Subject: Towed launcher for delta-wing unmanned aircraft

Hello,

We are a firm of fourteen and build ground equipment to order, one customer at a time. Operators of delta-wing unmanned aircraft are asking us for a catapult launcher that they can tow to a field without a runway. We expect to sell six a year. Each should cost us no more than EUR 180,000 in parts and labour.

The heaviest aircraft is 250 kg. It must leave at 35 m/s, and its airframe stands 12 g along its length. It is pushed at two hard points 640 mm apart. Its nose needs a rest until it goes, and nothing ahead of the hard points may stay up in its way. Crews want at least 12 degrees of climb from level ground, and 20 degrees where trees stand in front.

They work all day in rain and dust with no supply from outside, and want a launch every 30 minutes. The operator stands at least 15 m away. If power or air fails before the launch, the aircraft must stay held.

On the road it may weigh 3.5 t and measure 8 m by 2.3 m, drawbar included, and it is towed at up to 50 km/h. The towing vehicles have a hook for a 40 mm eye to DIN 74054, a 24 V seven-pole socket to ISO 1185 and two-line air brakes.

We weld, machine, cut and fold sheet, and paint. Near us are foundries, a forge, plastics moulders, a laminating shop, heat treaters, platers, electronics assemblers and dealers in trailer parts, hydraulics and pneumatics.

Please send us a design that we can build from.

Kind regards

---

**1. What 35 m/s asks of the run**

The moving mass is about 342 kg: aircraft 250, carriage 72, and some 20 for ropes, sheaves and piston (the last two are estimates). At 35 m/s it holds 342 × 35² / 2 = 209 kJ. I choose 7.65 m of powered run, which asks for 35² / (2 × 7.65) = 80 m/s², or 8.2 g on average. That leaves room under 12 g for a higher pull at the start. With braking length and the carriage itself, the rail becomes 12 m long.

**2. Where the power comes from**

At the end of the run, 28 kN × 35 m/s is 980 kW. An electric winch of that power would break the price. Stretched cord loses pull as it shortens, so it needs a longer run for the same peak. Compressed air wins. Two 115 l tanks at 150 bar lose only about a tenth of their pressure during the run.

**3. A 10.6 m stroke from one of 1.33 m**

A direct cylinder would be longer than the trailer. Instead, one 160 mm cylinder pushes a block of sheaves, and two 16 mm ropes in eight falls multiply its 1,326 mm stroke to 10.6 m. With four falls the cylinder would be 5.8 m long when extended, and the middle rail section is 4.6 m.

- The rated peak of 34 kN at the carriage is 272 kN at the piston, or 135 bar on 201 cm².
- The cylinder's base sits on the shaft of the fixed sheaves. Twelve of the sixteen rope falls pull on that shaft, so 204 kN closes there. The other 68 kN enters the webs through two 12 mm doublers, at 34,000 / (60 × 12) = 47 MPa.
- The 26 sheaves are turned from aluminium to keep their inertia low, and run on shielded ball bearings.

**4. Stopping the carriage and bringing it home**

Oil fills the rod side of the cylinder. Over the last 370 mm an oil cushion absorbs up to 350 bar × 137 cm² × 0.37 m = 178 kJ. The empty carriage and drive bring 56 kJ, and air at full pressure at most 112 kJ. An empty shot at full pressure would exceed the cushion. So an ultrasonic sensor stands on a bracket near the foot and looks up at the wing, from about 350 mm below the horns' tips; it reaches 500 mm. The controller keeps the latch valve shut unless the sensor sees an aircraft, and also above the tank pressure worked out for the weight that the crew sets on the remote. The sensor has to be tried with each type of aircraft, and must not take a bare horn for a wing.

The stroke displaces 18.2 l of oil into a twin store of 18.6 l. Oil that warms by 30 K fills the difference, so the store must be sized for the hottest day. Air at 10 bar, metered by a 1.2 mm orifice, then pushes it back, and a third rope draws the carriage home slowly. The store's bolts stand 1,840 mm apart, so under its air end the tray has slots of 9 × 15 mm, and flange bolts bridge them.

**5. Holding the aircraft without power**

At 150 bar the latch holds 302 / 8 = 37.7 kN. A magnet or an air clamp would need power to hold that. Here a hook's tail is blocked by two links whose knee rests 3 mm past centre on a stop, so the load itself keeps it shut. The tail carries 37.7 × 132 / 120 = 41.5 kN, which holds the knee with 41.5 × 6.1 mm = 250 N m, plus pin friction. A 40 mm air cylinder at 80 bar gives 10 kN at 70 mm, or 700 N m. Its valve is shut without current. A safety pin blocks the knee during loading.

**6. Pushing at two points, then clearing the way**

Two horns 640 mm apart each take 250 × 34,000 / 342 / 2 = 12.4 kN. Pushed at its tip, a 60 × 40 × 4 tube sees about 215 MPa where it leaves the yoke, against a yield of 355. At 12 g it sees 255, and its weld still has to be worked out for fatigue. The thrust tips the carriage with 12.6 kN m, so its rollers stand in pairs whose middles are 660 mm apart, which leaves about 5 kN on each roller. They run inside stainless channels, where paint would wear off.

The nose rests on hinged front arms. Braking throws them forward onto rubber buffers. A pin keeps the yoke upright.

**7. Twelve metres of rail on an eight-metre trailer**

Telescoping sections would put steps in the track. Folding over the top would trap the carriage, which is parked on the middle section, between the boxes. So the rail has three sections, and the outer two fold sideways, one to each side. Each hinge lies 330 mm off the rail's middle, which leaves 360 mm between folded boxes for the rams.

A ram acting directly on the hinge would reach a dead point within 180 degrees, so each works through two 320 mm links. With the rail level the hinges are upright, and the rams fight only slope, wind and friction.

Each section is a box 300 mm wide, of two folded sides and a tray in 4 mm S355. A tube truss would need many more fitted joints. The side slots save mass and let hands and hoses in.

**8. Raising it and taking the recoil**

The pivot stands 1,000 mm high and 4,530 mm from the foot, so the foot meets level ground at 14.5 degrees. The folded rail needs about 30 kN m to lift (estimated masses). The 110 mm ram gives 76 kN × 1.5 m = 114 kN m at 80 bar. Two pinned props then steady the front.

Four outriggers, with feet 3.12 m apart across, lift the tyres 10 mm clear, so the launch doesn't rock on springs. Recoil is 33 kN horizontally, while friction gives about (34 + 9) × 0.5 = 21.5 kN. The foot therefore has a shoe for four 30 mm stakes.

**9. A trailer from catalogue parts**

The price rules out special running gear. I use stock braked axles, leaf springs, a turntable and 13-inch van wheels, twinned at the rear. The hinged drawbar puts only part of its own weight on the hook. A bought air-over-oil unit works the four drums.

**10. Supply and control**

A diesel compressor fills the tanks, and a 24 V battery feeds the hydraulic pack and controls. Either stop button opens a safety relay: the dump valve opens, the rams hold and the latch stays shut. Most hoses to the rail loop up near its pivot, where they move least; the main air hose and the oil store's top-up hose enter through the tray further forward.

**Making, at six a year**

- Rail, lugs, links, ribs: laser-cut S355, folded where needed, welded. No tooling to pay off.
- Frame, outriggers, carriage tubes: sawn stock tube, welded in a jig.
- Deck: 2 mm aluminium sheet, bonded to bearers and sills.
- Pins and shafts: turned 42CrMo4. Hinge and pivot pins are 39.90 mm, because their bronze bushes close slightly when pressed in.
- Latch hook and links: cut 42CrMo4 plate with reamed holes.
- Block shoes: acetal, screwed on.
- Valve driver board: FR4, six switched channels.
- Bought: cylinders, tanks, compressor, packs, valves, axles, wheels.

**Assembly and service**

1. Weld the chassis up to its posts, bond the deck on over them, weld on the rests' bars and paint; mount equipment, outriggers, turntable, axles and wheels.
2. Build the drive into the middle section, lower it onto its pedestals, and pin it and the lift ram.
3. Fit the props, then the front section with its links and fold ram, then the rear section with its own.
4. Run the carriage in from the foot, and close the foot with the latch cassette on six screws. It comes out the same way.
5. Reeve ropes, connect hoses and wires, and test pressure parts and stop circuit before any launch.

**Check against the brief**

- 250 kg at 35 m/s: missed at 150 bar. 28 kN × 7.65 m less the climb gives 34.9 m/s before friction, which is just short. The tank pressure must rise, at most to 160 bar, where 12 g stops it: 28 × 160 / 150 = 29.9 kN leaves 1.6 kN for friction, or 1.3 kN at 20 degrees of climb. Ropes and rollers may take more, so their friction has to be measured. At 160 bar the latch holds 322 / 8 = 40.2 kN, and its knee is held with 270 N m plus pin friction, against the cylinder's 700. At 0.15 that friction is 44.2 kN × 0.15 × 12.5 mm × 4 = 330 N m, so if the release sticks under load, it needs a wider cylinder. The cushion's 178 kJ exceed 56 + 119 = 175 kJ by too little for an estimated mass; if the parts weigh more, it must be longer. The relief valve opens at 175 bar, as one set to 160 would blow off. The stakes take 35 − 21.5 = 13.5 kN, or 3.4 kN each.
- 12 g: at risk for the 250 kg aircraft, on the estimated moving mass. 10.1 g at 34 kN, 11.2 g if all 150 bar arrived; at 160 bar these become 10.8 g and 12.0 g, which leaves nothing to spare, so the moving parts must be weighed before the pressure is set. A lighter aircraft needs a lower tank pressure.
- Hard points 640 mm apart: met. Front arms clearing in time: to be tested.
- 12 degrees on level ground: met, 14.5.
- 20 degrees: missed on level ground. The foot sinks 420 mm and the jacks have 50 mm left, so the ground must fall away behind. Where it falls evenly by 20 − 14.5 = 5.5 degrees, the trailer stands along the slope and the shoe lies flat, while the trailer's weight adds 34 × sin 5.5° = 3.3 kN to the stakes' load. On level ground the shoe, which lies flat only at 14.5 degrees, needs a hinge that carries the recoil, and raising the chassis takes 420 − 50 = 370 mm more jack stroke, whose weight the 3.5 t hardly allow; we must ask the buyer whether falling ground will do.
- A launch every 30 minutes: to be tested. The cylinder's air takes 26.7 l × 150 bar / 200 l/min = 20 minutes to replace, or 21 at 160 bar; the air lost from the hoses and used for the return comes on top. From empty, the tanks take 230 l × 150 bar / 200 l/min = 173 minutes; we must ask the buyer whether that will do, or fit a larger compressor.
- A day without supply: to be tested. The battery is charged at base; its 24 V × 120 Ah = 2.9 kWh must be set against the day's loads.
- Rain and dust: to be tested. The sheaves' bearings are shielded, not sealed. The aircraft sensor faces upward, and must not take water or dirt on its face for a wing.
- Operator at 15 m: met. About 6 m of the 25 m cable lie in the cabinet and along the deck, which leaves some 19 m; a 20 m cable would leave only 14.
- Held without power or air: met by the latch's geometry; to be proved under load.
- 3.5 t: at risk, to be weighed. The drawn volumes and the listed weights of bought parts come to about 3,430 kg dry, and 41 l of oil (18 in the launch cylinder, 12 in the pack, 11 in the rams and jacks) add 37 kg. That leaves 33 kg for ropes, hoses, wires and fuel, which aren't in the sum; any excess must come off the steelwork. The deck is aluminium for this reason: in steel it would weigh 71 kg more, and even without the 14 kg of extra bearers that the softer sheet needs under the units, the sum would pass 3.5 t.
- 8 m by 2.3 m: met, 7.13 m by 1.84 m, with the props taken off. Lying on their rest they would pass the towing eye.
- 50 km/h: to be confirmed. The front tyres are rated for 1,230 kg and may carry 1,370 kg, which relies on their low-speed allowance. The tyre maker must grant it, or the front needs tyres for 685 kg each.
- Eye, socket and air lines: met, 40 mm to DIN 74054, seven poles at 24 V to ISO 1185, and a twin coupling.
- EUR 180,000: not costed. Catalogue running gear, cut plate, stock tube and a single launch cylinder serve it, but quotes and hours have yet to be added up.

Other weak spots: the rollers briefly turn at 14,200 rpm, above their continuous rating, so faster ones are needed unless their maker agrees; the stakes and the feet's friction depend on the soil, and need a pull test on wet ground; and the launch ropes are unhooked by hand before folding.

The model that follows is rated for 150 bar, and has neither the hinged shoe nor the longer jacks. The aircraft sensor's trial, the pull, the weight and the buyer's answers on the 20 degrees and the first filling hold up its release.

design.py (build123d, millimetres) builds the pieces and their assembly, and ends with product, the parts list, where each made piece names the folder of its shop programs. Part 1 of 5:

FILE: design.py
"""Road-mobile pneumatic launcher for unmanned aircraft: a folding 12 m rail on a two-axle chassis with four outriggers."""

from functools import cache
from math import acos, atan2, copysign, cos, degrees, hypot, radians, sin, sqrt, tan

from build123d import *


X, Y, Z = Vector(1, 0, 0), Vector(0, 1, 0), Vector(0, 0, 1)  # right, forward, up
SIDES = (-1, 1)  # left, right
PLATE, SKIN = 12, 4  # lugs and flanges; the rail's sheet
PLAY, END_PLAY = 0.3, 0.5  # of a pin in a cut hole; between eyes on one pin

# Chassis. Tubes are (wide, high, wall), round ones (diameter, wall).
HALF_WIDTH, TAIL_Y, NOSE_Y = 730, 2953, 9293
FRAME, FRAME_X, FRAME_Z = (80, 160, 4), 200, 600
FRAME_LOW, FRAME_TOP, FRAME_IN = FRAME_Z - FRAME[1] / 2, FRAME_Z + FRAME[1] / 2, FRAME_X - FRAME[0] / 2
FRAME_LENGTH = (NOSE_Y - TAIL_Y) / 2  # each rail is butt welded from two lengths
BEAM = (80, 140, 5)
LIFT_CROSS_Y, PROP_Y, REST_Y = 6730, 9200, 8250
CROSS_YS = (3200, 4420, LIFT_CROSS_Y, PROP_Y)
BEARER, SILL = (50, 150, 3), (50, 100, 3)
STRAP_YS = (5600, 6030, 6460)
BEARER_YS = (4700, *(y + 60 for y in STRAP_YS), REST_Y, PROP_Y)
STUB_BEARERS = ((-1, 5120), (-1, 7100), (1, 7100), (-1, 7260), (1, 7400), (1, 8520))  # side and y: under the manifold, the pack, the compressor and the cabinet
DECK_Y, DECK_SHEET = 4300, 2
DECK_LOW = FRAME_TOP + BEARER[1]
DECK_Z = DECK_LOW + DECK_SHEET
SILL_X, SILL_Z = HALF_WIDTH - SILL[0] / 2, DECK_LOW - SILL[1] / 2
PANEL_Z, PANEL_SHEET, PANEL_RETURN = (380, 800), 3, 40
LAMP_XS, LAMP_Z = (-560, -445, 445, 560), 735
LIGHT, SQUARE, STAY = (60, 40, 3), (40, 40, 3), (30, 30, 2)
BOLT_SLEEVE, EYE_SLEEVE, ARM_SLEEVE = (20, 3), (24, 3), (30, 4.5)  # welded through tubes that a bolt squeezes
REST_BAR, REST_POST, REST_XS = (80, 60, 3), (50, 50, 3), (-425, -20, 385)
REST_SEAT, ROPE_WAY_X = (*REST_BAR[:2], 5), (70, 114)  # the bar under the rail, and the gap for a launch rope on each side of it
MARKER_AT, MARKER_HIGH = (-300, PROP_Y), 400

# Outriggers, each measured outward from the middle of its sleeve: rear left, rear right, front left, front right.
SLEEVE, LEG, DROP_LEG = (100, 150, 4), (100, 100, 4), (90, 90, 4)
SLEEVE_LOW, SLEEVE_HIGH = FRAME_LOW - SLEEVE[1] / 2, FRAME_TOP + SLEEVE[1] / 2
OUTRIGGERS = ((-1, 4400, SLEEVE_LOW), (1, 4270, SLEEVE_LOW), (-1, 7740, SLEEVE_HIGH), (1, 7610, SLEEVE_HIGH))
SILL_GAP = (OUTRIGGERS[3][1] - SLEEVE[0] / 2, OUTRIGGERS[2][1] + SLEEVE[0] / 2)
LEG_X, LEG_Z, BEAM_OFF, BEAM_TAIL = 1560, (355, 835), 5.5, 250
BEAM_TRAVEL = LEG_X - LEG[0] / 2 - HALF_WIDTH - PLATE
SLEEVE_DOUBLER, SLEEVE_DOUBLER_X, COLLAR, SLEEVE_PAD = (130, 6), (-160, 440), (130, 192), 120
CLAMP_X, STOP_PAD = 360, (100, 100, 10)
FOOT_D, FOOT_TOP, FOOT_DISC, FOOT_RING, FOOT_HIGH, DROP_TOP = 240, 10, 6, (220, 3), 84, 510
JACK_PIN_Z, JACK_OUT, JACK_STROKE = 795, 250, 300
FLANK_HOLE, FLANK_AT = 22, (-30, 778)  # in a leg, for the hoses

# Running gear
TYRE_D, TYRE_WIDE, RIM_D, WHEEL_OFFSET, DISC = 580, 157, 330, 95, 6
AXLE_Z, AXLE_BAR, REAR_AXLE_Y, FRONT_AXLE_Y, REAR_HUB_X, FRONT_HUB_X = 300, 60, 5200, 8210, 600, 750
HUB_LONG, HUB_PILOT, SPINDLE, WHEEL_PCD = 130, 90, 50, 140  # five studs on a circle of 140
SPRING_SPAN, SPRING_WIDE, SPRING_PACK, SPRING_EYE_Z, HANGER = 700, 50, 30, 410, 6
U_BOLT_X, U_BOLT_Y, CLAMP_PLATE = 32, 36.2, 8
BOLSTER_Z, BOLSTER, TURNTABLE_HIGH, TURNTABLE_GAP, TURNTABLE_PCD = 438, 20, 50, 12, (370, 280)
STEER, PEG = 25, (30, 5)
PEG_Y = (FRAME_IN - PEG[0] / 2) / sin(radians(STEER))
DRAWBAR, DRAWBAR_Y, DRAWBAR_PIVOT, DRAWBAR_SLEEVE = (80, 80, 4), (200, 1650), (390, -72), (38, 3.6)
DRAWBAR_TAIL = DRAWBAR_PIVOT[0] - DRAWBAR_Y[0]
DRAWBAR_DROOP = degrees(atan2(DRAWBAR_TAIL, DRAWBAR[1] / 2) - acos(-DRAWBAR_PIVOT[1] / hypot(DRAWBAR_TAIL, DRAWBAR[1] / 2)))
DRAWBAR_SWING = 20.5  # from where its tail meets the bolster, up to the frame
MUDGUARD_X, MUDGUARD_Y, MUDGUARD_SHEET, STAY_HALF = (560, 745), 405, 2, 740
MUDGUARD_TOP = (225, 370)  # half its length, and its height over the axle, which leaves the springs their travel
COUPLING_PLATE, COUPLING_X, COUPLING_XS, COUPLING_HOLE = (230, 90, 4), 365, (-55, 55), 42  # under the front bearer: lamp socket and air coupling
COUPLING_FLANGE, COUPLING_PITCH, COUPLING_BODY, COUPLING_TAIL, AIR_LINES_APART = (96, 60, 4), 73, 46, 30, 12
BRAKE_UNIT_HALF, MASTER_AT, RELAY_PORT_AT = 170, (-5, 80), (-12, 40)  # its ports on the rear end, up and outward

# Tanks, packs and controls
TANK_D, TANK_X, TANK_Y, TANK_Z, TANK_NECK = 356, 495, (5270, 6900), DECK_Z + 182, 60
STRAP, STRAP_BEND, STRAP_FOOT, RUNNER, RUNNER_END = (3, 40), 6, 50, (30, 2), 120
STRAP_BOLT_X = SILL_X - TANK_X
STRAP_R, LINER = TANK_D / 2 + 2, 2.5  # the liner is squeezed by a fifth
RUNNER_X = sqrt(((TANK_D + RUNNER[0]) / 2) ** 2 - (TANK_Z - DECK_Z - RUNNER[0] / 2) ** 2)
RECEIVER_D, RECEIVER_X, RECEIVER_Y, RECEIVER_Z = 480, 490, (3060, 4170), 635
RECEIVER_FOOT_Z, RECEIVER_FOOT_X, RECEIVER_FOOT_YS, RECEIVER_PORT_Y = 385, 120, (3350, 3900), 3980
MANIFOLD_AT, MANIFOLD_FEET = (-480, 4920), (300, 260)
DRYER_AT, DRYER_FEET = (-620, 4380), (50, 80)
PACK_AT, PACK_FEET = (-530, 7210), (240, 440)
COMPRESSOR_AT, COMPRESSOR_FEET = (470, 7230), (360, 440)
CABINET_AT, CABINET_FEET, CABINET, CABINET_SHEET = (530, 8550), (240, 200), (400, 300, 540), 2
BATTERY_AT, BATTERY_FEET, BATTERY_Z, TRAY_SHEET, TRAY_WIDE = (-500, (BEARER_YS[1] + BEARER_YS[3]) / 2), (260, 520), 430, 3, 340
VALVE_PANEL, VALVE_PANEL_YS, VALVE_PANEL_Z, VALVE_FEET, VALVE_Z = (500, 300, 4), (4730, 6830), 675, (240, 100), 650
VALVE_PANEL_CROP = 90  # off the corner that the rear tyre springs up to
SECTIONS = [(k - 3.5) * 40 for k in range(8)]  # of the valve bank
BOARD, BOARD_HOLES, STANDOFF = (160, 100, 2), [(x, y) for x in (-75, 0, 75) for y in (-45, 45)], 10
INLET_X, INPUTS_X, CHANNEL_XS, TERMINAL_Y = -62, 14, (-56, -37, -18, 12, 31, 50), 42  # the board's terminals
BOARD_Z, CONTROLLER_Z, RELAY_Z, STRIP_Z, MODULE_FEET = 290, 440, 160, 66, (100, 60)  # on the cabinet's back wall
DOOR_SEAL, DOOR_GROOVE = (4, 3, 19.5), 2  # wide, high, in from the edge: squeezed by a third
GLAND_XS, GLAND_Z, DOOR_SCREWS, BUTTON_Z = [k * 35 - 40 for k in range(5)], 60, (270, 510), 430
REMOTE_AT, STAND_AT, STAND_HEAD, STAND_POST, STAND_HIGH, STAND_PITCH, STAND_LEAN = (-1480, 5150), (-1020, 6930), (220, 100, 3), (90, 50, 2), 440, 150, 10

# Rail: x across, s along it from the foot, t up from its underside
ELEVATION, ELEVATION_RANGE = 14.5, (0, 22)
RAIL = Pos(0, -20, 60) * Rot(ELEVATION, 0, 0)
S, T = Y.rotate(Axis.X, ELEVATION), Z.rotate(Axis.X, ELEVATION)
RAIL_HALF, RAIL_DEEP, SEAM_T, TRAY_TOP, FRONT_LOW, SIDE_BEND, TRAY_BEND = 150, 430, 110, 125, 50, 12, 8
REAR_FOLD_S, FRONT_FOLD_S, TIP_S = 4160, 8750, 11878
REAR_S, MID_S, FRONT_S = (PLATE, REAR_FOLD_S - PLATE), (REAR_FOLD_S + PLATE, FRONT_FOLD_S - PLATE), (FRONT_FOLD_S + PLATE, TIP_S)
SLOT, SLOT_T, SLOT_PITCH = (370, 140, 45), 215, 500
REAR_SLOTS = [first + k * SLOT_PITCH for first in (250, 2410) for k in range(4)]
MID_SLOTS = [first + k * SLOT_PITCH for first in (5060, 6640) for k in range(3)]
FRONT_SLOTS = [9700 + k * SLOT_PITCH for k in range(4)]
REAR_RIBS, FRONT_RIBS = (1000, 1500, 2660), (9140, 9950, 10950, 11450)
SPLICE_S, SPLICE_PITCH, SPLICE_TS, SPLICE = 2060, 76, (60, 160, 260, 360), 12
FLANGE_HALF, FLANGE_LOW = 180, -20
TRACK, TRACK_X, TRACK_START, TRACK_GAP = (64, 40, 8), 135, 190, 1
TRACK_T = RAIL_DEEP + TRACK[0] / 2
ROPE_WINDOW_X, ROPE_WINDOW_S, AIR_SLOT_X, AIR_SLOT_S = (84, 116), (6050, 7250), 38, (6830, 7070)
PIPE_CLIP_S, PIPE_T, PIPE_CLIP = (5330, 6350, 7380), 358, 28

# Elevation
MAIN_PIN, LINK_PIN, SMALL_PIN, SHAFT, BUSH_D = 40, 30, 25, 60, 48
PIVOT, SADDLE_S, SADDLE_HALF, SADDLE_RIBS = (4530, -200), (4260, 4680), 270, (4290, 4450, 4610)
TRUNNION, CLEVIS = 25, 30  # the eye, and the gap that it stands in
CLEVIS_X = (CLEVIS + PLATE) / 2
BUSHED_FIT, TRUNNION_PLAY = 0.1, 2  # off a pin whose bush closes as it is pressed in; end play between the welded pedestals
TOOLING_HOLE, TRUNNION_HOLES, HINGE_HOLES = 7, ((-130, 160), (80, 160)), ((-290, 185), (-60, 190))  # hold the plates for boring
LIFT_BASE, LIFT_TOP, LIFT_PAD, LIFT_CLOSED, LIFT_STROKE = (6860, 600), (7985, -65), 20, 1130, 850
PROP_X, PROP_TOP, PROP_TUBE, PROP_ROD, PROP_LOWER, PROP_LAP, PROP_PIN = 140, (10720, 15), (48, 4), (39, 3), 980, 850, 20
PROP_PITCH, PROP_STEPS = 75, range(-1, 9)  # a hole for about each degree, from 13.5 to 22
PROP_Z = DECK_Z + SQUARE[1] + PROP_TUBE[0] / 2
PROP_LUG_X, PROP_CLEVIS = PROP_X - PROP_ROD[0] / 2 - END_PLAY - PLATE / 2, PROP_TUBE[0] + 2 * END_PLAY

# Folds: u along the rail from the joint, v out from the rail's middle on the hinge's side, levels from the ram's axis
HINGE_V, LOCK_V, HINGE_ROOT, LINK_AT, LINK, LINK_R = 330, 225, 400, (200, 230), 320, 35
KNUCKLE_V = LINK_AT[1] + sqrt(LINK**2 - LINK_AT[0] ** 2)
OUTER_LEVELS, INNER_LEVELS, PUSH_LEVEL = (-60, 60, 223), (-47, 47, 210), 34
REAR_RAM_T, FRONT_RAM_T, REAR_RAM_U, FRONT_RAM_U, RAM_V = 341, 178, -1500, -3440, 225
LOCK_ROOT, ROAD_LOCK_U = 110, 120
HINGE_RIB, HINGE_RIB_US = 8, (HINGE_ROOT - 10, LOCK_ROOT - 10)  # behind the tails of hinge plates and lock lugs
FOLD, FOLD_STROKE, LINK_BOSS = 180, 540, (50, 5)
SIDE_REST_AT, SIDE_REST = (2 * HINGE_V, OUTRIGGERS[3][1]), 280  # on the right, under the folded rear section
RAM_PAD, RAM_PAD_TS = (120, 300, 20), (262, 175)  # under the rams' lugs

# Launch drive: two launch ropes and one return rope, each in eight falls
FALLS, ROPE, SHEAVE_D, SHEAVE_WIDE, SHEAVE_PITCH, ROPE_R = 8, 16, 250, 24, 25, 117
BEARING, SHEAVE_SHOULDER = (SHAFT, 110, 22), 100
DRIVE_T, HEAD_S, TAIL_S, BULKHEAD_S, CYLINDER_CLOSED, BLOCK_PITCH = 235, 8250, 4370, 4526, 1870, 270
EYE_WIDE, BLOCK_HIGH, SHOE, GUIDE_BAR, GUIDE_S = 44, 179, 10, (12, 20), (4600, 6600)
LAUNCH_XS = [35 + k * SHEAVE_PITCH for k in range(4)]
RETURN_XS = [(k - 1.5) * SHEAVE_PITCH for k in range(4)]
TAIL_XS = [k * SHEAVE_PITCH for k in range(3)]
CHEEK_IN = LAUNCH_XS[-1] + SHEAVE_PITCH / 2 + END_PLAY
SHOE_SCREWS = [(s, t) for s in (-BLOCK_PITCH + 70, -70) for t in (-55, 55)]
ANCHOR_T, LAUNCH_ANCHOR_S, RETURN_ANCHOR_S, DAMPER_X, SPACER = 390, 7950, 4640, 92, (70, 4.5)
ANCHOR_PAD = (260, 180, 8)
STORE_S, STORE_D, STORE_BLOCK, STORE_SCREW_X = (4560, 6440), 88, (180, 40, 96), 60  # the oil store lies in the tray, under the block
STORE_PORTS = (STORE_S[0] + STORE_BLOCK[1] / 2, STORE_S[1] - STORE_BLOCK[1] / 2)  # air, make-up oil
STORE_HOLE, STORE_SLOT = 9, 15  # round holes fix the store at its oil pipe; its air end lies on slots along the rail
STORE_SCREW, STORE_SCREW_FLANGE, STORE_SCREW_HEAD = (8, 16), (18, 1.2), 8  # to DIN 6921: the flange bridges the slot
GUIDE_AT, GUIDE_X, TIP_AT, TIP_X = (8600, -135), 90, (11965, 430), 230
KEEPER, KEEPER_GAP = (20, 3), 3  # under the guide sheaves
KEEPER_R = (SHEAVE_D + KEEPER[0]) / 2 + KEEPER_GAP

# Carriage, with s from its middle
CARRIAGE_S, CARRIAGE_HALF, CARRIAGE_WIDE, BASE_T, BASE = 8190, 430, 185, 496, 6
BASE_TOP = BASE_T + BASE
CARRIAGE_TUBE, CARRIAGE_TUBE_X, TOW_HALF, FRONT_REST = (40, 80, 4), 90, 260, (42, 3)
CROSS_TUBE = (*CARRIAGE_TUBE[:2], 6)  # under the yoke's heels and the ropes' eyes
ROLLER_D, ROLLER_PLATE, ROLLER_PLATE_X, ROLLER_SS, SIDE_ROLLER_S = 47, 10, 83, (-360, -300, 300, 360), 330
GAUGE_PLAY = 1  # at each side roller, for tracks that are welded on
ROLLER_T, SIDE_ROLLER_X = RAIL_DEEP + TRACK[2] + ROLLER_D / 2, TRACK_X + ROLLER_D / 2 + GAUGE_PLAY
CATCH_S, RETURN_PIN_S, CATCH_T, CATCH_LUG_X = -390, 200, 472, 20
ARM_T, YOKE_S, ARM_S, ARM_LONG, ARM_R, HORN_X, HORN_T, YOKE_SHEET, YOKE_BAR_T = 545, -215, 250, 320, 30, 320, (270, 505), 8, 125
HORN, YOKE_FACE = (40, 60, 4), 26  # the yoke's front face lies so far before its pivot
YOKE_MIDDLE = YOKE_FACE - YOKE_SHEET - HORN[1] / 2
ARM_X = CARRIAGE_TUBE_X + CARRIAGE_TUBE[0] / 2 + END_PLAY + PLATE / 2
YOKE_LOCK, YOKE_TONGUE, YOKE_WEB, YOKE_WEBS = (-110, 5), 200, 214, (((124, 197), (298, 322)), ((175, 117), (329, 266)))
ARM_FALLEN, YOKE_FOLD = 51, 61.4  # where they come to lie on their buffers, and on the carriage's tubes
ARM_BUFFER_X, BUFFER_SEAT = 60, 20
BUFFER_D, BUFFER_LONG, HOME_S, HOME_BUFFER_T, TIP_BUFFER_T = 60, 60, 780, 545, 465
END_S = TIP_S - BUFFER_LONG - CARRIAGE_HALF
BLOCK_S = HEAD_S - CYLINDER_CLOSED - (CARRIAGE_S - HOME_S) / FALLS
BLOCK_STROKE = (END_S - HOME_S) / FALLS
DAMPER_LONG = HEAD_S - CYLINDER_CLOSED - BLOCK_STROKE - BLOCK_PITCH - SPACER[0] / 2 - BULKHEAD_S - PLATE / 2
POST_X, POST_T, SENSOR_T = -110, (300, 650), 545
WING_SENSOR, WING_POST_X, WING_WIDE = (322, 700, 690), 292, 60  # under the aircraft's wing, on its bracket's shelf

# Latch, in (s, t): a hook, and two links whose knee lies on a stop just past centre while it is shut
HOOK_AT, HOOK_TAIL, HOOK_OPEN, HOOK, TOGGLE, TOGGLE_LINK = (400, 340), 120, 60, 20, 140, 10
TOGGLE_AT = (HOOK_AT[0] - 2 * TOGGLE, HOOK_AT[1] - HOOK_TAIL)
TAIL_AT = (HOOK_AT[0] - HOOK_TAIL * sin(radians(HOOK_OPEN)), HOOK_AT[1] - HOOK_TAIL * cos(radians(HOOK_OPEN)))
TOGGLE_OPEN = degrees(atan2(TAIL_AT[1] - TOGGLE_AT[1], TAIL_AT[0] - TOGGLE_AT[0]) + acos(hypot(TAIL_AT[0] - TOGGLE_AT[0], TAIL_AT[1] - TOGGLE_AT[1]) / 2 / TOGGLE))
KNEE_AT = (TOGGLE_AT[0] + TOGGLE * cos(radians(TOGGLE_OPEN)), TOGGLE_AT[1] + TOGGLE * sin(radians(TOGGLE_OPEN)))
TOGGLE_R, PAST_CENTRE, SAFETY_AT, SAFETY_PARK = 30, 1.25, (176, 259), (280, 165)
RELEASE_AT, TAKEOFF_AT, FOOT_SHEAVE_AT, LATCH_RAM_X, LATCH_EYE = (520, 60), (700, 130), (760, 326), 62, 20
LATCH_IN, LATCH_CHEEK, LATCH_SLOT, LATCH_TUBE = 22, 10, (36, 900), (32, 3)
LATCH_OUT, LATCH_BORE = LATCH_IN + LATCH_CHEEK, SMALL_PIN + 0.2
HEAD_PLATE_S = HOME_S - CARRIAGE_HALF - BUFFER_LONG - PLATE
FOOT_BOLT_X, FOOT_BOLT_TS, END_BOX, END_BOX_T, END_BOX_SHEET = 126, (60, 200, 340), (88, 110), (20, 450), 3
FOOT_POST, FOOT_POST_X, FOOT_POST_T, GROUND_SHOE = (34, 3), 162, (270, 700), 10
LEAD_HOLE_S, SMALL_GROMMET, STAKES = 110, 16, (392, 140)
LATCH_VALVE_T, LATCH_VALVE_X, VALVE_FLANGE, HOME_SENSOR_X, FOOT_HOSE_AT = 250, 55, 6, -58, (-60, 100)

STEEL, STAINLESS, ALLOY, BRONZE, ALUMINIUM = "structural steel S355", "stainless steel 304", "alloy steel 42CrMo4", "phosphor bronze", "aluminium 6061-T6"
SAND, BLACK, YELLOW, GREY, BROWN = "#b9ab8a paint", "#17181b paint", "#d9a043 paint", "#5f6063 paint", "#3a2e2a paint"


# ---------------------------------------------------------------- ways to build

PIECES = {}


def title(make):
    return make.__name__.removeprefix("make_").replace("_", " ").capitalize()


def made(finish, material=STEEL, **words):
    """Lists a piece that the shop makes."""
    def listed(make):
        PIECES[title(make)] = {"folder": make.__name__.removeprefix("make_"), "material": material, "finish": finish, **words}
        return cache(make)
    return listed


def bought(name, finish, grams, **words):
    """Lists a part or unit that is bought."""
    def listed(make):
        PIECES[title(make)] = {"bought": name, "finish": finish, "grams": grams, **words}
        return cache(make)
    return listed


def at(x, y, z, axis=Z, across=None):
    """A place whose z runs along axis. A plate at X stands lengthwise, at -Y crosswise, both with their y upward."""
    return Plane((x, y, z), x_dir=(Y if abs(axis.X) > 0.9 else X) if across is None else across, z_dir=axis).location


def aimed(start, end, pin=X):
    """A place at start whose z points to end and whose x lies along the pins."""
    return at(*start, (Vector(end) - Vector(start)).normalized(), pin)


def on_rail(x, s, t):
    return (RAIL * Pos(x, s, t)).position


def grid(pitch, centre=(0, 0)):
    return [(centre[0] + i * pitch[0] / 2, centre[1] + j * pitch[1] / 2) for i in SIDES for j in SIDES]


def circle(d, count, start=0):
    return [(d / 2 * cos(radians(start + 360 * k / count)), d / 2 * sin(radians(start + 360 * k / count))) for k in range(count)]


def contour(*corners):
    """The outline, anticlockwise, round corners (x, y) and arcs (x, y, r) given by their centres; a negative r is hollow."""
    spots = [(Vector(c[0], c[1]), c[2] if len(c) > 2 else 0) for c in corners]
    runs = []
    for (a, ra), (b, rb) in zip(spots, spots[1:] + spots[:1]):
        out = (b - a).normalized().rotate(Axis.Z, -degrees(acos((ra - rb) / (b - a).length)))
        runs.append((a + out * ra, b + out * rb))
    with BuildSketch() as sketch:
        with BuildLine():
            for (start, end), (onward, _) in zip(runs, runs[1:] + runs[:1]):
                Line(start, end)
                if (onward - end).length > 1e-6:
                    TangentArc(end, onward, tangent=end - start)
        make_face()
    return sketch.sketch


def oblong(x0, x1, y0, y1, r=0):
    return contour((x0 + r, y0 + r, r), (x1 - r, y0 + r, r), (x1 - r, y1 - r, r), (x0 + r, y1 - r, r))


def mirrored(*half):
    """The outline whose right half runs upward through these corners."""
    return contour(*half, *[(-c[0], *c[1:]) for c in half[::-1]])


def disc(d):
    with BuildSketch() as sketch:
        Circle(d / 2)
    return sketch.sketch


def slot(wide, long):
    """With round ends, along y."""
    with BuildSketch() as sketch:
        SlotOverall(long, wide, rotation=90)
    return sketch.sketch


def bores(d, spots):
    return [(d, *spot) for spot in spots]


def plate(thickness, outline, holes=(), windows=()):
    """A flat piece about z = 0, with holes (d, x, y) and windows."""
    with BuildPart() as part:
        with BuildSketch():
            add(outline)
            for window in windows:
                add(window, mode=Mode.SUBTRACT)
            for d, x, y in holes:
                with Locations((x, y)):
                    Circle(d / 2, mode=Mode.SUBTRACT)
        extrude(amount=thickness / 2, both=True)
    return part.part


def lug(root, reach, r, hole, thickness=PLATE, holes=()):
    """An eye at the origin, on a root from root[0] to root[1] that lies at y = reach."""
    way = 1 if reach > 0 else -1
    corners = [(root[1], reach - way * 10), (root[1], reach), (root[0], reach), (root[0], reach - way * 10)]
    return plate(thickness, contour((0, 0, r), *corners[::way]), [(hole, 0, 0), *holes])


def round_bar(d, start, axis, length, mode=Mode.ADD):
    """A cylinder, as a feature of the part that is being built."""
    with Locations(at(*start, axis)):
        Cylinder(d / 2, length, align=(Align.CENTER, Align.CENTER, Align.MIN), mode=mode)


def drill(d, start, axis, length):
    round_bar(d, start, axis, length, Mode.SUBTRACT)


def block(x0, x1, y0, y1, z0, z1, r=0, mode=Mode.ADD):
    """A box with upright edges of radius r, as a feature of the part that is being built."""
    extrude(oblong(x0, x1, y0, y1, r).moved(Pos(0, 0, z0)), amount=z1 - z0, dir=Z, mode=mode)


def tube(section, length, holes=()):
    """Stock tube along z from 0, with drilled holes (d, start, axis, length)."""
    *size, wall = section
    with BuildPart() as part:
        with BuildSketch():
            if len(size) == 1:
                Circle(size[0] / 2)
                Circle(size[0] / 2 - wall, mode=Mode.SUBTRACT)
            else:
                RectangleRounded(*size, 2 * wall)
                RectangleRounded(size[0] - 2 * wall, size[1] - 2 * wall, wall, mode=Mode.SUBTRACT)
        extrude(amount=length)
        for hole in holes:
            drill(*hole)
    return part.part


def through(d, section, z, axis=X):
    """A hole through both walls of a tube, z from its end."""
    size = section[1 if axis == Y and len(section) > 2 else 0]
    return d, Z * z - axis * size / 2, axis, size


def turned(*profile):
    """A round piece from its half section in (r, z)."""
    with BuildPart() as part:
        revolve(Plane.XZ * contour(*profile), Axis.Z)
    return part.part


def ring(outer, bore, length, edge=0.5):
    """A bush or collar about z = 0, its edges chamfered."""
    with BuildPart() as part:
        Cylinder(outer / 2, length)
        Hole(bore / 2)
        chamfer(part.edges().filter_by(GeomType.CIRCLE), edge)
    return part.part


def bent_section(line, thickness, radius):
    """The section of a strip that is bent along the centre line."""
    points = [Vector(p) for p in line]
    ways = [(b - a).normalized() for a, b in zip(points, points[1:])]
    ahead, back = [], []
    for point, come, go in zip(points[1:], ways, ways[1:]):
        left = come.cross(go).Z > 0
        centre = point + (go - come).normalized() * (radius + thickness / 2) / cos(radians(come.get_angle(go) / 2))
        ahead.append((centre.X, centre.Y, radius + thickness if left else -radius))
        back.insert(0, (centre.X, centre.Y, -radius if left else radius + thickness))
    first, last = ([tuple(p + way.cross(Z) * s * thickness / 2)[:2] for s in SIDES] for p, way in ((points[0], ways[0]), (points[-1], ways[-1])))
    return contour(*first, *ahead, *last[::-1], *back)


def folded(line, thickness, radius, length, holes=(), cuts=()):
    """Sheet bent along a centre line in (x, z), running along y from 0, with holes (d, start, axis, length) and cuts (sketch, axis, depth)."""
    with BuildPart() as part:
        extrude(Plane.XZ * bent_section(line, thickness, radius), amount=length, dir=Y)
        for hole in holes:
            drill(*hole)
        for sketch, axis, depth in cuts:
            extrude(sketch, amount=depth, dir=axis, mode=Mode.SUBTRACT)
    return part.part


PIN_HEAD, PIN_RIM, PIN_TAIL, PIN_LEAD, PIN_FIT, CENTRE = 8, 6, 10, 1, 0.05, 4
CIRCLIP = {25: (23.9, 1.3, 1.2, 3), 30: (28.6, 1.6, 1.5, 3.5), 40: (37.5, 1.85, 1.75, 4.4), 60: (57, 2.15, 2, 5.8)}  # DIN 471: groove, its width, ring's thickness and breadth


def centre_hole(z):
    return (0, z + CENTRE), (CENTRE * tan(radians(30)), z)


def pin(d, grip, kept=True, fit=PIN_FIT, head=PIN_HEAD):
    """A headed pin, its shank toward -z, with a circlip groove beyond the grip."""
    r, rim, end, near = (d - fit) / 2, d / 2 + PIN_RIM, -grip - PIN_TAIL, -grip - END_PLAY
    root, far = (CIRCLIP[d][0] / 2, near - CIRCLIP[d][1]) if kept else (0, 0)
    groove = [(r, far), (root, far), (root, near), (r, near)] if kept else []
    return turned(*centre_hole(end), (r - PIN_LEAD, end), (r, end + PIN_LEAD), *groove, (r, 0), (rim, 0), (rim, head - PIN_LEAD), (rim - PIN_LEAD, head), (0, head))


def circlip(d):
    """Lies in its groove below z = 0."""
    groove, wide, thick, broad = CIRCLIP[d]
    ears = [(s * broad, groove / 2 + 0.6 * broad) for s in SIDES]
    with BuildPart() as part:
        with BuildSketch(Plane.XY.offset((thick - wide) / 2)):
            with Locations((0, -0.2 * broad)):
                Circle(groove / 2 + 0.8 * broad)
            with Locations(*ears):
                Circle(0.75 * broad)
                Circle(0.27 * broad, mode=Mode.SUBTRACT)
            Circle(groove / 2, mode=Mode.SUBTRACT)
            Rectangle(0.8 * broad, d, align=(Align.CENTER, Align.MIN), mode=Mode.SUBTRACT)
        extrude(amount=-thick)
    return part.part


def eye(d, wide, r, z, reach):
    """A cylinder's eye at z with its pin along x, and a neck that runs reach along z."""
    round_bar(2 * r, (-wide / 2, 0, z), X, wide)
    block(-wide / 2, wide / 2, -0.7 * r, 0.7 * r, min(z, z + reach), max(z, z + reach))
    drill(d, (-wide / 2, 0, z), X, wide)


def barrel(bore, outer, rod, stroke, piston, neck, end, pin_d, wide, r):
    """A cylinder's barrel along z, from its eye at the origin to its gland at end."""
    with BuildPart() as part:
        round_bar(outer, (0, 0, neck), Z, end - neck)
        eye(pin_d + 0.1, wide, r, 0, neck)
        drill(bore, (0, 0, neck + piston / 3), Z, stroke + piston)
        drill(rod + 0.1, (0, 0, neck + piston), Z, end)
    return part.part


def piston_rod(bore, rod, piston, neck, closed, pin_d=0, wide=0, r=0, reach=0):
    """Piston and rod, lying as in the closed cylinder, with its eye or end at closed."""
    with BuildPart() as part:
        round_bar(bore - 0.1, (0, 0, neck + piston / 3), Z, piston)
        round_bar(rod, (0, 0, neck + piston), Z, closed - reach - neck - piston)
        if pin_d:
            eye(pin_d + 0.1, wide, r, closed, -reach)
    return part.part


PITCH = {3: 0.5, 4: 0.7, 6: 1, 8: 1.25, 10: 1.5, 12: 1.75, 16: 2, 18: 1, 20: 2.5, 22: 1.5, 24: 3, 50: 2}
FINE_PITCH = 1.5  # of the M20 on cam followers and cable glands
HEXAGON = {6: (10, 4, 5.2), 8: (13, 5.3, 6.8), 10: (16, 6.4, 8.4), 12: (18, 7.5, 10.8), 16: (24, 10, 14.8), 20: (30, 12.5, 18)}  # across flats, head, nut


def thread(d, start, axis, length, male=False, pitch=None):
    return {"male": male, "d": d, "pitch": pitch or PITCH[d], "from": list(start), "to": list(Vector(start) + axis * length)}


def feet(d, pitch, depth=20):
    return [thread(d, (*spot, 0), Z, depth) for spot in grid(pitch)]


def tap_feet(d, pitch, depth=20):
    for spot in grid(pitch):
        drill(d, (*spot, 0), Z, depth)


@cache
def standard(name):
    """A screw or nut to its standard's sizes."""
    kind, size = name.split(" M")
    d, length = (*map(int, size.removesuffix(f"x{FINE_PITCH}").split("x")), 0)[:2]
    with BuildPart() as part:
        if kind in ("ISO4017", "ISO4032", "ISO10511"):
            flats, head, nut = HEXAGON[d]
            with BuildSketch():
                RegularPolygon(flats / 2, 6, major_radius=False)
            extrude(amount=head if length else nut)
        if kind == "ISO10511":
            round_bar(0.9 * flats, (0, 0, nut), Z, 0.3 * d)
        if kind == "ISO4762":
            round_bar(1.5 * d if d > 10 else 1.5 * d + 1, (0, 0, 0), Z, d)
            with BuildSketch(Plane.XY.offset(d)):
                RegularPolygon(0.42 * d, 6, major_radius=False)
            extrude(amount=-d / 2, mode=Mode.SUBTRACT)
        if kind == "ISO7045":
            round_bar(2 * d - 0.4 * (d == 3), (0, 0, 0), Z, 0.78 * d)
        if kind == "ISO10642":
            add(turned((0, -0.62 * d), (d / 2, -0.62 * d), (1.12 * d, 0), (0, 0)))
        if length:
            round_bar(d, (0, 0, 0), -Z, length)
        else:
            Hole(d / 2)
    return part.part


# ---------------------------------------------------------------- chassis

PIVOT_AT = on_rail(0, *PIVOT)
LEVEL_Z = PIVOT_AT.Z - PIVOT[1]  # the rail's underside when it lies level
DECK_UNITS = ((MANIFOLD_FEET, MANIFOLD_AT), (DRYER_FEET, DRYER_AT), (PACK_FEET, PACK_AT), (COMPRESSOR_FEET, COMPRESSOR_AT))
STRAP_BOLTS = [[(s * (TANK_X + way * STRAP_BOLT_X), y) for s in SIDES for y in STRAP_YS] for way in SIDES]  # inner, outer
RECEIVER_BOLT_XS = [s * RECEIVER_X + k * RECEIVER_FOOT_X for s in SIDES for k in SIDES]
GROMMET_D, DECK_GROMMETS = 80, ((-300, 5200), (-310, 7330), (130, 8780))  # cable ways


@made(BLACK)
def make_frame_rail():
    return tube(FRAME, FRAME_LENGTH)


@made(BLACK)
def make_frame_cross():
    return tube(BEAM, 2 * FRAME_IN)


@made(BLACK)
def make_bearer():
    return tube(BEARER, 2 * (HALF_WIDTH - SILL[0]))


@made(BLACK)
def make_stub_bearer():
    return tube(BEARER, HALF_WIDTH - SILL[0] - FRAME_IN)


@made(BLACK)
def make_rear_sill():
    return tube(SILL, SILL_GAP[0] - DECK_Y, [through(BOLT_SLEEVE[0], SILL, y - DECK_Y, Y) for y in STRAP_YS])


@made(BLACK)
def make_sill_sleeve():
    return tube(BOLT_SLEEVE, SILL[1])


@made(BLACK)
def make_front_sill():
    return tube(SILL, NOSE_Y - SILL_GAP[1])


@made(BLACK, ALUMINIUM)
def make_deck():
    """Notched for the pedestals, with openings for the lift ram, the posts and the props."""
    notch_x, notch_y = FRAME_X + 60, BEARER_YS[0] - BEARER[0] / 2 - 10
    outline = mirrored((notch_x - 20, notch_y - 20, -20), (notch_x, DECK_Y), (HALF_WIDTH - 6, DECK_Y), (HALF_WIDTH - 6, NOSE_Y))
    bolts = [spot for pitch, centre in (*DECK_UNITS, (CABINET_FEET, CABINET_AT)) for spot in grid(pitch, centre)] + sum(STRAP_BOLTS, [])
    posts = [(x, REST_Y, REST_POST[0] / 2 + 1) for x in REST_XS] + [(*SIDE_REST_AT, REST_POST[0] / 2 + 7), (*MARKER_AT, SQUARE[0] / 2 + 1)] + [(s * PROP_X, PROP_Y, PROP_CLEVIS / 2 + HANGER + 2) for s in SIDES]
    windows = [oblong(-90, 90, LIFT_BASE[0], SILL_GAP[0] - 20, 30), *[oblong(x - half, x + half, y - half, y + half, 5) for x, y, half in posts]]
    return plate(DECK_SHEET, outline, bores(11, bolts) + bores(GROMMET_D, DECK_GROMMETS), windows)


def grommet(hole, sheet, lip):
    r, half = hole / 2, sheet / 2
    return turned((r - 3, -half - 3), (r + lip, -half - 3), (r + lip, -half), (r, -half), (r, half), (r + lip, half), (r + lip, half + 3), (r - 3, half + 3))


@bought("rubber grommet for a hole of 80", "black rubber", 25, material="rubber EPDM")
def make_grommet():
    return grommet(GROMMET_D, DECK_SHEET, 4)


@bought("rubber grommet for a hole of 16", "black rubber", 3, material="rubber EPDM")
def make_lead_grommet():
    return grommet(SMALL_GROMMET, SKIN, 1.5)


@made(BLACK)
def make_rear_panel():
    """Carries the lamps; the notch clears the rail at its steepest."""
    x, high = HALF_WIDTH - PANEL_SHEET / 2, PANEL_Z[1] - PANEL_Z[0]
    line = [(-x, -PANEL_RETURN), (-x, PANEL_SHEET / 2), (x, PANEL_SHEET / 2), (x, -PANEL_RETURN)]
    notch = oblong(-FRAME_IN + 2, FRAME_IN - 2, high - 200, high + 30, 15)
    return folded(line, PANEL_SHEET, 6, high, [(13, (lamp, LAMP_Z - PANEL_Z[0], 0), Z, PANEL_SHEET) for lamp in LAMP_XS], [(notch, Z, PANEL_SHEET)])


@bought("round tail lamp 100 mm, 24 V, on an M12 stud", "#b5281c plastic", 250, threads=[thread(12, (0, 0, 0), -Z, 20, True)])
def make_lamp():
    return turned((0, -20), (6, -20), (6, 0), (52, 0), (42, 32, 10), (0, 46))


@made(BLACK)
def make_receiver_bearer():
    return tube(LIGHT, 2 * HALF_WIDTH, [through(BOLT_SLEEVE[0], LIGHT, x + HALF_WIDTH, Y) for x in RECEIVER_BOLT_XS])


@made(BLACK)
def make_bearer_sleeve():
    return tube(BOLT_SLEEVE, LIGHT[1])


@made(BLACK)
def make_receiver_hanger():
    return tube(LIGHT, FRAME_LOW - RECEIVER_FOOT_Z)


@made(BLACK)
def make_side_guard():
    return tube(LIGHT, RECEIVER_Y[1] - TAIL_Y - PANEL_RETURN - 10)


@made(BLACK)
def make_pedestal():
    return lug((-220, 200), FRAME_TOP - PIVOT_AT.Z, 55, MAIN_PIN + PLAY)


@made(BLACK)
def make_lift_base_lug():
    return lug((-60, 60), LIFT_CROSS_Y + BEAM[0] / 2 - LIFT_BASE[0], 48, MAIN_PIN + PLAY)


@made(BLACK)
def make_rest_post():
    return tube(REST_POST, LEVEL_Z - REST_BAR[1] - DECK_LOW)


@made(BLACK)
def make_rest_bar():
    """The rail lies on it for the road; the launch ropes pass down beside its ends."""
    return tube(REST_SEAT, 2 * ROPE_WAY_X[0])


@made(BLACK)
def make_left_rest_arm():
    return tube(REST_BAR, REST_POST[0] - REST_XS[0] - ROPE_WAY_X[1])


@made(BLACK)
def make_right_rest_arm():
    return tube(REST_BAR, REST_POST[0] + REST_XS[-1] - ROPE_WAY_X[1])


@made(BLACK)
def make_side_rest():
    """The folded rear section lies on it for the road."""
    return tube(REST_BAR, SIDE_REST)


@made(BROWN)
def make_marker_post():
    return tube(SQUARE, MARKER_HIGH)


@made(BLACK)
def make_prop_base_lug():
    return lug((-BEARER[0] / 2, BEARER[0] / 2), DECK_LOW - PROP_Z, 30, PROP_PIN + PLAY, HANGER)


@made(BLACK)
def make_prop_rest():
    return tube(SQUARE, 2 * FRAME_X)


@made(BLACK)
def make_tank_runner():
    return tube(RUNNER, STRAP_YS[-1] - STRAP_YS[0] + 2 * RUNNER_END)


def tube_plug(section):
    r, bore = section[0] / 2, section[0] / 2 - section[1] + 0.05
    return turned((0, -12), (bore, -12), (bore, 0), (r, 0), (r, 3), (r - 2, 5), (0, 5))


@bought("ribbed tube plug 30 round", "black plastic", 5, material="HDPE")
def make_runner_plug():
    return tube_plug(RUNNER)


@made(BLACK)
def make_valve_panel():
    (wide, high, thickness), r = VALVE_PANEL, 15
    x, y = wide / 2 - r, high / 2 - r
    outline = contour((-x, -y, r), (x - VALVE_PANEL_CROP, -y, r), (x, VALVE_PANEL_CROP - y, r), (x, y, r), (-x, y, r))
    return plate(thickness, outline, bores(11, grid(VALVE_FEET, (0, VALVE_Z - VALVE_PANEL_Z))))


@made(BLACK)
def make_battery_tray():
    x = (BEARER_YS[3] - BEARER_YS[1] - BEARER[0] - TRAY_SHEET) / 2
    line = [(-x, FRAME_TOP + 60 - BATTERY_Z), (-x, -TRAY_SHEET / 2), (x, -TRAY_SHEET / 2), (x, FRAME_TOP + 60 - BATTERY_Z)]
    return folded(line, TRAY_SHEET, 6, TRAY_WIDE, [(11, (b, a + TRAY_WIDE / 2, 0), -Z, TRAY_SHEET) for a, b in grid(BATTERY_FEET)])


# ---------------------------------------------------------------- running gear

SPRING_SEAT_Z = AXLE_Z + AXLE_BAR / 2
REAR_AXLE, FRONT_AXLE = "braked trailer axle 2500 kg, hub faces 1200, 5 x 140", "braked trailer axle 1500 kg, hub faces 1500, 5 x 140"
WHEEL, TURNTABLE = "steel wheel with tyre 155 R13 C 91/89", "ball bearing turntable 410 mm"
TURNTABLE_LOWER, TURNTABLE_UPPER = circle(TURNTABLE_PCD[0], 6, 45), circle(TURNTABLE_PCD[1], 6, 30)
COUPLING_SCREWS = [(x + s * COUPLING_PITCH / 2, 0) for x in COUPLING_XS for s in SIDES]
HUB_THREADS = [thread(12, (*spot, 0), -Z, 18) for spot in circle(WHEEL_PCD, 5)]


def axle(hub_x):
    with BuildPart() as part:
        block(HUB_LONG + 8 - hub_x, hub_x - HUB_LONG - 8, -AXLE_BAR / 2, AXLE_BAR / 2, -AXLE_BAR / 2, AXLE_BAR / 2)
        for s in SIDES:
            round_bar(230, (s * (hub_x - HUB_LONG - 8), 0, 0), X * s, 8 - END_PLAY)  # brake back plate
            round_bar(SPINDLE, (s * (hub_x - HUB_LONG - 8), 0, 0), X * s, HUB_LONG)
            round_bar(SPINDLE + 14, (s * (hub_x - 20), 0, 0), X * s, 16)  # axle nut
    return part.part


def hub():
    """Brake drum, flange and cap; the wheel's face is z = 0."""
    r = SPINDLE / 2 + 0.05
    with BuildPart() as part:
        add(turned((r, -HUB_LONG), (115, -HUB_LONG), (115, -70), (55, -60), (55, -18), (85, -18), (85, 0), (HUB_PILOT / 2, 0), (HUB_PILOT / 2, 30), (30, 48), (0, 48), (0, -3), (r + 8, -3), (r + 8, -20.2), (r, -20.2)))
        for spot in circle(WHEEL_PCD, 5):
            drill(12, (*spot, 0), -Z, 18)
    return part.part


@bought(REAR_AXLE, BLACK, 32000)
def make_rear_axle():
    return axle(REAR_HUB_X)


@bought(FRONT_AXLE, BLACK, 30000)
def make_front_axle():
    return axle(FRONT_HUB_X)


@bought(REAR_AXLE, GREY, 11000, threads=HUB_THREADS)
def make_rear_hub():
    return hub()


@bought(FRONT_AXLE, GREY, 9000, threads=HUB_THREADS)
def make_front_hub():
    return hub()


@bought(WHEEL, "#c4c4c0 paint", 7500)
def make_rim():
    """Dished for twin mounting; its outer face is z = 0."""
    r, near, far, bore = RIM_D / 2, WHEEL_OFFSET - 62, WHEEL_OFFSET + 62, HUB_PILOT / 2 + 0.1
    with BuildPart() as part:
        add(turned((bore, 0), (98, 0), (r - 5, near + 22), (r - 5, near - 5), (r + 17, near - 5), (r + 17, near), (r, near), (r, far), (r + 17, far), (r + 17, far + 5),
                   (r - 5, far + 5), (r - 5, near + 30), (96, DISC), (bore, DISC)))
        with PolarLocations(WHEEL_PCD / 2, 5):
            Hole(6.75)
        with PolarLocations(128, 6, 30):
            Hole(19)
    return part.part


@bought(WHEEL, "black rubber", 8000, material="rubber NR")
def make_tyre():
    r, top, near, far, half = RIM_D / 2, TYRE_D / 2, WHEEL_OFFSET - 62, WHEEL_OFFSET + 62, TYRE_WIDE / 2
    with BuildPart() as part:
        add(turned((r, near), (r + 18, near), (top - 62, WHEEL_OFFSET - half + 40, 40), (top - 22, near + 18, 22), (top - 22, far - 18, 22), (top - 62, WHEEL_OFFSET + half - 40, 40), (r + 18, far), (r, far)))
        for groove in (-28, 0, 28):
            revolve(Plane.XZ * oblong(top - 7, top + 1, WHEEL_OFFSET + groove - 3, WHEEL_OFFSET + groove + 3), Axis.Z, mode=Mode.SUBTRACT)
    return part.part


@bought("leaf spring 700 x 50, three leaves, with a sliding rear eye", BLACK, 7000)
def make_leaf_spring():
    half, eye_z = SPRING_SPAN / 2, SPRING_EYE_Z - SPRING_SEAT_Z
    with BuildPart() as part:
        with BuildSketch():
            add(mirrored((60, 0), (170, 16), (169, 26), (260, 42), (258, 52), (half, eye_z - 18), (half, eye_z - 8), (200, 49), (60, SPRING_PACK)))
            add(contour((-half - 8, eye_z, 18), (-half + 8, eye_z, 18)))
            with Locations((half, eye_z)):
                Circle(18)
                Circle(8.1, mode=Mode.SUBTRACT)
            add(contour((-half - 8, eye_z, 8.1), (-half + 8, eye_z, 8.1)), mode=Mode.SUBTRACT)
        extrude(amount=SPRING_WIDE / 2, both=True)
    return part.part

@bought("square U-bolt M12, 60 x 115", "zinc steel", 260, threads=[thread(12, (0, s * U_BOLT_Y, 85), -Z, 40, True) for s in SIDES])
def make_u_bolt():
    with BuildPart() as part:
        round_bar(12, (0, -U_BOLT_Y, -AXLE_BAR / 2 - 6), Y, 2 * U_BOLT_Y)
        for s in SIDES:
            round_bar(12, (0, s * U_BOLT_Y, -AXLE_BAR / 2 - 6), Z, AXLE_BAR / 2 + 91)
            block(-6.5, 6.5, s * U_BOLT_Y - 6.1, s * U_BOLT_Y + 6.1, -AXLE_BAR / 2 - 12.5, -AXLE_BAR / 2 + 1)
    return part.part


@made(BLACK)
def make_spring_plate():
    return plate(CLAMP_PLATE, oblong(-52, 52, -56, 56, 10), bores(13.5, grid((2 * U_BOLT_X, 2 * U_BOLT_Y))))


@made(BLACK)
def make_rear_hanger():
    return lug((-55, 55), FRAME_LOW - SPRING_EYE_Z, 28, 16 + PLAY, HANGER)


@made(BLACK)
def make_front_hanger():
    return lug((-50, 50), BOLSTER_Z - SPRING_EYE_Z, 28, 16 + PLAY, HANGER)


@made(BLACK)
def make_bolster():
    return plate(BOLSTER, oblong(-250, 250, -420, 420, 20), [(240, 0, 0), (PEG[0] + PLAY, 0, PEG_Y), *bores(13.5, TURNTABLE_LOWER)], [oblong(-130, 130, -350, -240, 30)])


@made(BLACK)
def make_turntable_plate():
    return plate(PLATE, oblong(-225, 225, -210, 210, 20), [(200, 0, 0), *bores(12, TURNTABLE_UPPER)])


@bought(TURNTABLE, BLACK, 9000, threads=[thread(12, (*spot, 0), Z, 25) for spot in TURNTABLE_LOWER])
def make_turntable_lower():
    with BuildPart() as part:
        add(turned((165, 0), (205, 0), (205, 42), (165, 42), (165, 32), (171, 25), (165, 18)))
        for spot in TURNTABLE_LOWER:
            drill(12, (*spot, 0), Z, 25)
    return part.part


@bought(TURNTABLE, BLACK, 8000)
def make_turntable_upper():
    with BuildPart() as part:
        add(turned((120, TURNTABLE_GAP), (164.9, TURNTABLE_GAP), (164.9, 18), (170.9, 25), (164.9, 32), (164.9, TURNTABLE_HIGH), (120, TURNTABLE_HIGH)))
        for spot in TURNTABLE_UPPER:
            drill(13.5, (*spot, 0), Z, TURNTABLE_HIGH)
    return part.part


@made(BLACK)
def make_steering_peg():
    """Meets the frame rails at full lock."""
    return tube(PEG, 110)


@made(BLACK)
def make_drawbar():
    """Hinged, so that it follows the towing vehicle up and down; unhitched, its tail keeps the eye off the ground."""
    return tube(DRAWBAR, DRAWBAR_Y[1] - DRAWBAR_Y[0], [through(DRAWBAR_SLEEVE[0], DRAWBAR, DRAWBAR_TAIL)])


@made(BLACK)
def make_drawbar_sleeve():
    return tube(DRAWBAR_SLEEVE, DRAWBAR[0])


@made(BLACK)
def make_drawbar_lug():
    return lug((-150, 30), -DRAWBAR_PIVOT[1], 35, LINK_PIN + PLAY)


@bought("weld-on towing eye 40 mm, DIN 74054", BLACK, 3500, material=STEEL)
def make_towing_eye():
    with BuildPart() as part:
        block(-45, 45, 0, 10, -45, 45)
        block(-22, 22, 10, 90, -15, 15)
        round_bar(100, (0, 125, -15), Z, 30)
        drill(40, (0, 125, -15), Z, 30)
    return part.part


@made(BLACK)
def make_mudguard_stay():
    return tube(STAY, 2 * STAY_HALF)


@made(BLACK)
def make_mudguard():
    x, (half, top) = MUDGUARD_Y + MUDGUARD_SHEET / 2, MUDGUARD_TOP
    return folded([(-x, 120), (-x, 220), (-half, top), (half, top), (x, 220), (x, 120)], MUDGUARD_SHEET, 4, MUDGUARD_X[1] - MUDGUARD_X[0])


@bought("air-over-oil trailer brake unit with breakaway valve, reservoir and spring-applied parking brake", BLACK, 14000, threads=feet(10, VALVE_FEET))
def make_brake_unit():
    """Works the four drums from the towing vehicle's air, and puts them on when it is uncoupled."""
    half = BRAKE_UNIT_HALF
    with BuildPart() as part:
        block(-half, half, -70, 170, 0, 25)
        block(-half, -90, -60, 40, 25, 55)  # breakaway valve
        round_bar(106, (-half, 115, 73), X, 2 * half)  # reservoir
        round_bar(120, (0, *MASTER_AT), X, half)  # air chamber
        round_bar(44, (-half, *MASTER_AT), X, half)  # master cylinder
        tap_feet(10, VALVE_FEET)
    return part.part


@made(BLACK)
def make_coupling_plate():
    wide, high, thickness = COUPLING_PLATE
    return plate(thickness, oblong(-wide / 2, wide / 2, -high / 2, high / 2, 8), bores(COUPLING_HOLE, [(x, 0) for x in COUPLING_XS]) + bores(9, COUPLING_SCREWS))


def coupling_flange():
    """With its two holes and the tail that passes the plate, as a feature of the part that is being built."""
    wide, high, thickness = COUPLING_FLANGE
    block(-wide / 2, wide / 2, -high / 2, high / 2, 0, thickness, 20)
    round_bar(COUPLING_HOLE - 1, (0, 0, 0), -Z, COUPLING_TAIL)
    for s in SIDES:
        drill(9, (s * COUPLING_PITCH / 2, 0, 0), Z, thickness)


@bought("trailer socket 24 V, 7 poles, ISO 1185", "aluminium", 250)
def make_trailer_socket():
    with BuildPart() as part:
        coupling_flange()
        round_bar(COUPLING_BODY, (0, 0, 0), Z, 40)
        round_bar(COUPLING_BODY - 2, (0, 0, 40), Z, 6)  # lid
    return part.part


@bought("twin air brake coupling, trailer half", "aluminium", 600)
def make_air_coupling():
    with BuildPart() as part:
        coupling_flange()
        block(-COUPLING_BODY / 2, COUPLING_BODY / 2, -28, 28, 0, 50, 6)
    return part.part


# ---------------------------------------------------------------- outriggers

JACK = "hydraulic cylinder 50/32 x 300 with check valve, 160 bar"
JACK_CLOSED = JACK_PIN_Z - FOOT_HIGH - JACK_OUT


@made(BLACK)
def make_sleeve():
    return tube(SLEEVE, 2 * HALF_WIDTH, [(18, (-SLEEVE[0] / 2, 0, HALF_WIDTH + CLAMP_X), X, SLEEVE[2])])


@made(BLACK)
def make_sleeve_doubler():
    """One on each side, where the sleeve leaves the frame; the hole clears the clamp nut."""
    high, thickness = SLEEVE_DOUBLER
    return plate(thickness, oblong(*SLEEVE_DOUBLER_X, -high / 2, high / 2, 15), [(40, CLAMP_X, 0)])


@made(BLACK)
def make_sleeve_collar():
    """Keeps the sleeve's mouth from spreading."""
    x, y = SLEEVE[0] / 2 - SLEEVE[2], SLEEVE[1] / 2 - SLEEVE[2]
    return plate(PLATE, oblong(-COLLAR[0] / 2, COLLAR[0] / 2, -COLLAR[1] / 2, COLLAR[1] / 2, 12), windows=[oblong(-x, x, -y, y, SLEEVE[2])])


@made(BLACK)
def make_sleeve_pad():
    """Under the beam's tail."""
    return plate(PLATE, oblong(0, SLEEVE_PAD, -SLEEVE[0] / 2, SLEEVE[0] / 2, 8))


@bought("weld nut M16, DIN 929", BLACK, 30, material=STEEL, threads=[thread(16, (0, 0, 0), Z, 13)])
def make_clamp_nut():
    with BuildPart() as part:
        with BuildSketch():
            RegularPolygon(12, 6, major_radius=False)
            Circle(8, mode=Mode.SUBTRACT)
        extrude(amount=13)
    return part.part


@made(BLACK)
def make_outrigger_beam():
    return tube(BEAM, LEG_X - LEG[0] / 2 - BEAM_TAIL)


@made(BLACK)
def make_stop_pad():
    """Guides the beam's tail, and meets the clamp screw when the beam is right out."""
    return plate(STOP_PAD[2], oblong(-STOP_PAD[0], 0, -STOP_PAD[1] / 2, STOP_PAD[1] / 2, 6), [(30, -STOP_PAD[0] / 2, 0)])


@made(BLACK)
def make_leg():
    """A front jack's hoses enter on the inner side, from the beam; a rear jack's on the flank, clear of the sill."""
    pin_z = JACK_PIN_Z - LEG_Z[0]
    flank = (FLANK_HOLE, (FLANK_AT[0], LEG[1] / 2, FLANK_AT[1] - LEG_Z[0]), -Y, LEG[2])
    return tube(LEG, LEG_Z[1] - LEG_Z[0], [through(20.5, LEG, pin_z, Y), (30, (-LEG[0] / 2, 0, pin_z), X, LEG[2]), flank])


@made(BLACK)
def make_leg_cap():
    half = LEG[0] / 2 - 1
    return plate(SKIN, oblong(-half, half, -half, half, 7))


@made(BLACK)
def make_drop_leg():
    return tube(DROP_LEG, DROP_TOP - FOOT_HIGH)


@made(BROWN)
def make_foot_top():
    return plate(FOOT_TOP, disc(FOOT_D), [(17.5, 0, 0)])


@made(BROWN)
def make_foot_ring():
    return tube(FOOT_RING, FOOT_HIGH - FOOT_TOP - FOOT_DISC)


@made(BROWN)
def make_foot_sole():
    return plate(FOOT_DISC, disc(FOOT_D), [(50, 0, 0)])


@bought(JACK, BLACK, 5000)
def make_jack_barrel():
    return barrel(50, 62, 32, JACK_STROKE, 36, 30, 410, 20, LEG[0] - 2 * LEG[2] - 1, 18)


@bought(JACK, "chrome", 2800, threads=[thread(16, (0, 0, JACK_CLOSED), -Z, 35)])
def make_jack_rod():
    with BuildPart() as part:
        add(piston_rod(50, 32, 36, 30, JACK_CLOSED))
        drill(16, (0, 0, JACK_CLOSED), -Z, 35)
    return part.part


# ---------------------------------------------------------------- rail

SPLICE_SS = [SPLICE_S + k * SPLICE_PITCH / 2 for k in SIDES]
TRAY_HALF = RAIL_HALF - SKIN
SHAFT_WAYS = [(SHAFT + 2, s, DRIVE_T) for s in (HEAD_S, TAIL_S)]
STORE_SCREWS = [(k * STORE_SCREW_X, s) for s in STORE_PORTS for k in SIDES]


def rail_side(span, slots, holes=(), cuts=()):
    """The left web and half of the top, from s = span[0]; holes are (d, s, t)."""
    x, top, (long, high, r) = -RAIL_HALF + SKIN / 2, RAIL_DEEP - SKIN / 2, SLOT
    web = Plane.YZ.offset(-RAIL_HALF)
    windows = [(web * oblong(s - span[0] - long / 2, s - span[0] + long / 2, SLOT_T - high / 2, SLOT_T + high / 2, r), X, SKIN) for s in slots]
    drilled = [(d, (-RAIL_HALF, s - span[0], t), X, SKIN) for d, s, t in holes]
    return folded([(x, SEAM_T), (x, top), (0, top)], SKIN, SIDE_BEND, span[1] - span[0], drilled, [*windows, *cuts])


def other_hand(piece):
    with BuildPart() as part:
        add(piece)
        mirror(about=Plane.YZ, mode=Mode.REPLACE)
    return part.part


def rail_tray(span, low=0, holes=(), cuts=()):
    x, floor = TRAY_HALF - SKIN / 2, low + SKIN / 2
    return folded([(-x, TRAY_TOP), (-x, floor), (x, floor), (x, TRAY_TOP)], SKIN, TRAY_BEND, span[1] - span[0], holes, cuts)


@made(SAND)
def make_rear_left_side():
    latch_way = Plane.XY.offset(RAIL_DEEP) * oblong(-LATCH_SLOT[0], 30, -30, LATCH_SLOT[1] - REAR_S[0], 15)
    lead_way = Pos(HOME_SENSOR_X, LEAD_HOLE_S - REAR_S[0], RAIL_DEEP) * disc(SMALL_GROMMET)
    return rail_side(REAR_S, REAR_SLOTS, [(13.5, s, t) for s in SPLICE_SS for t in SPLICE_TS[1:]], [(latch_way, -Z, SKIN), (lead_way, -Z, SKIN)])


@made(SAND)
def make_rear_right_side():
    return other_hand(make_rear_left_side())


@made(SAND)
def make_middle_left_side():
    return rail_side(MID_S, MID_SLOTS, SHAFT_WAYS + [(9, s, PIPE_T) for s in PIPE_CLIP_S])
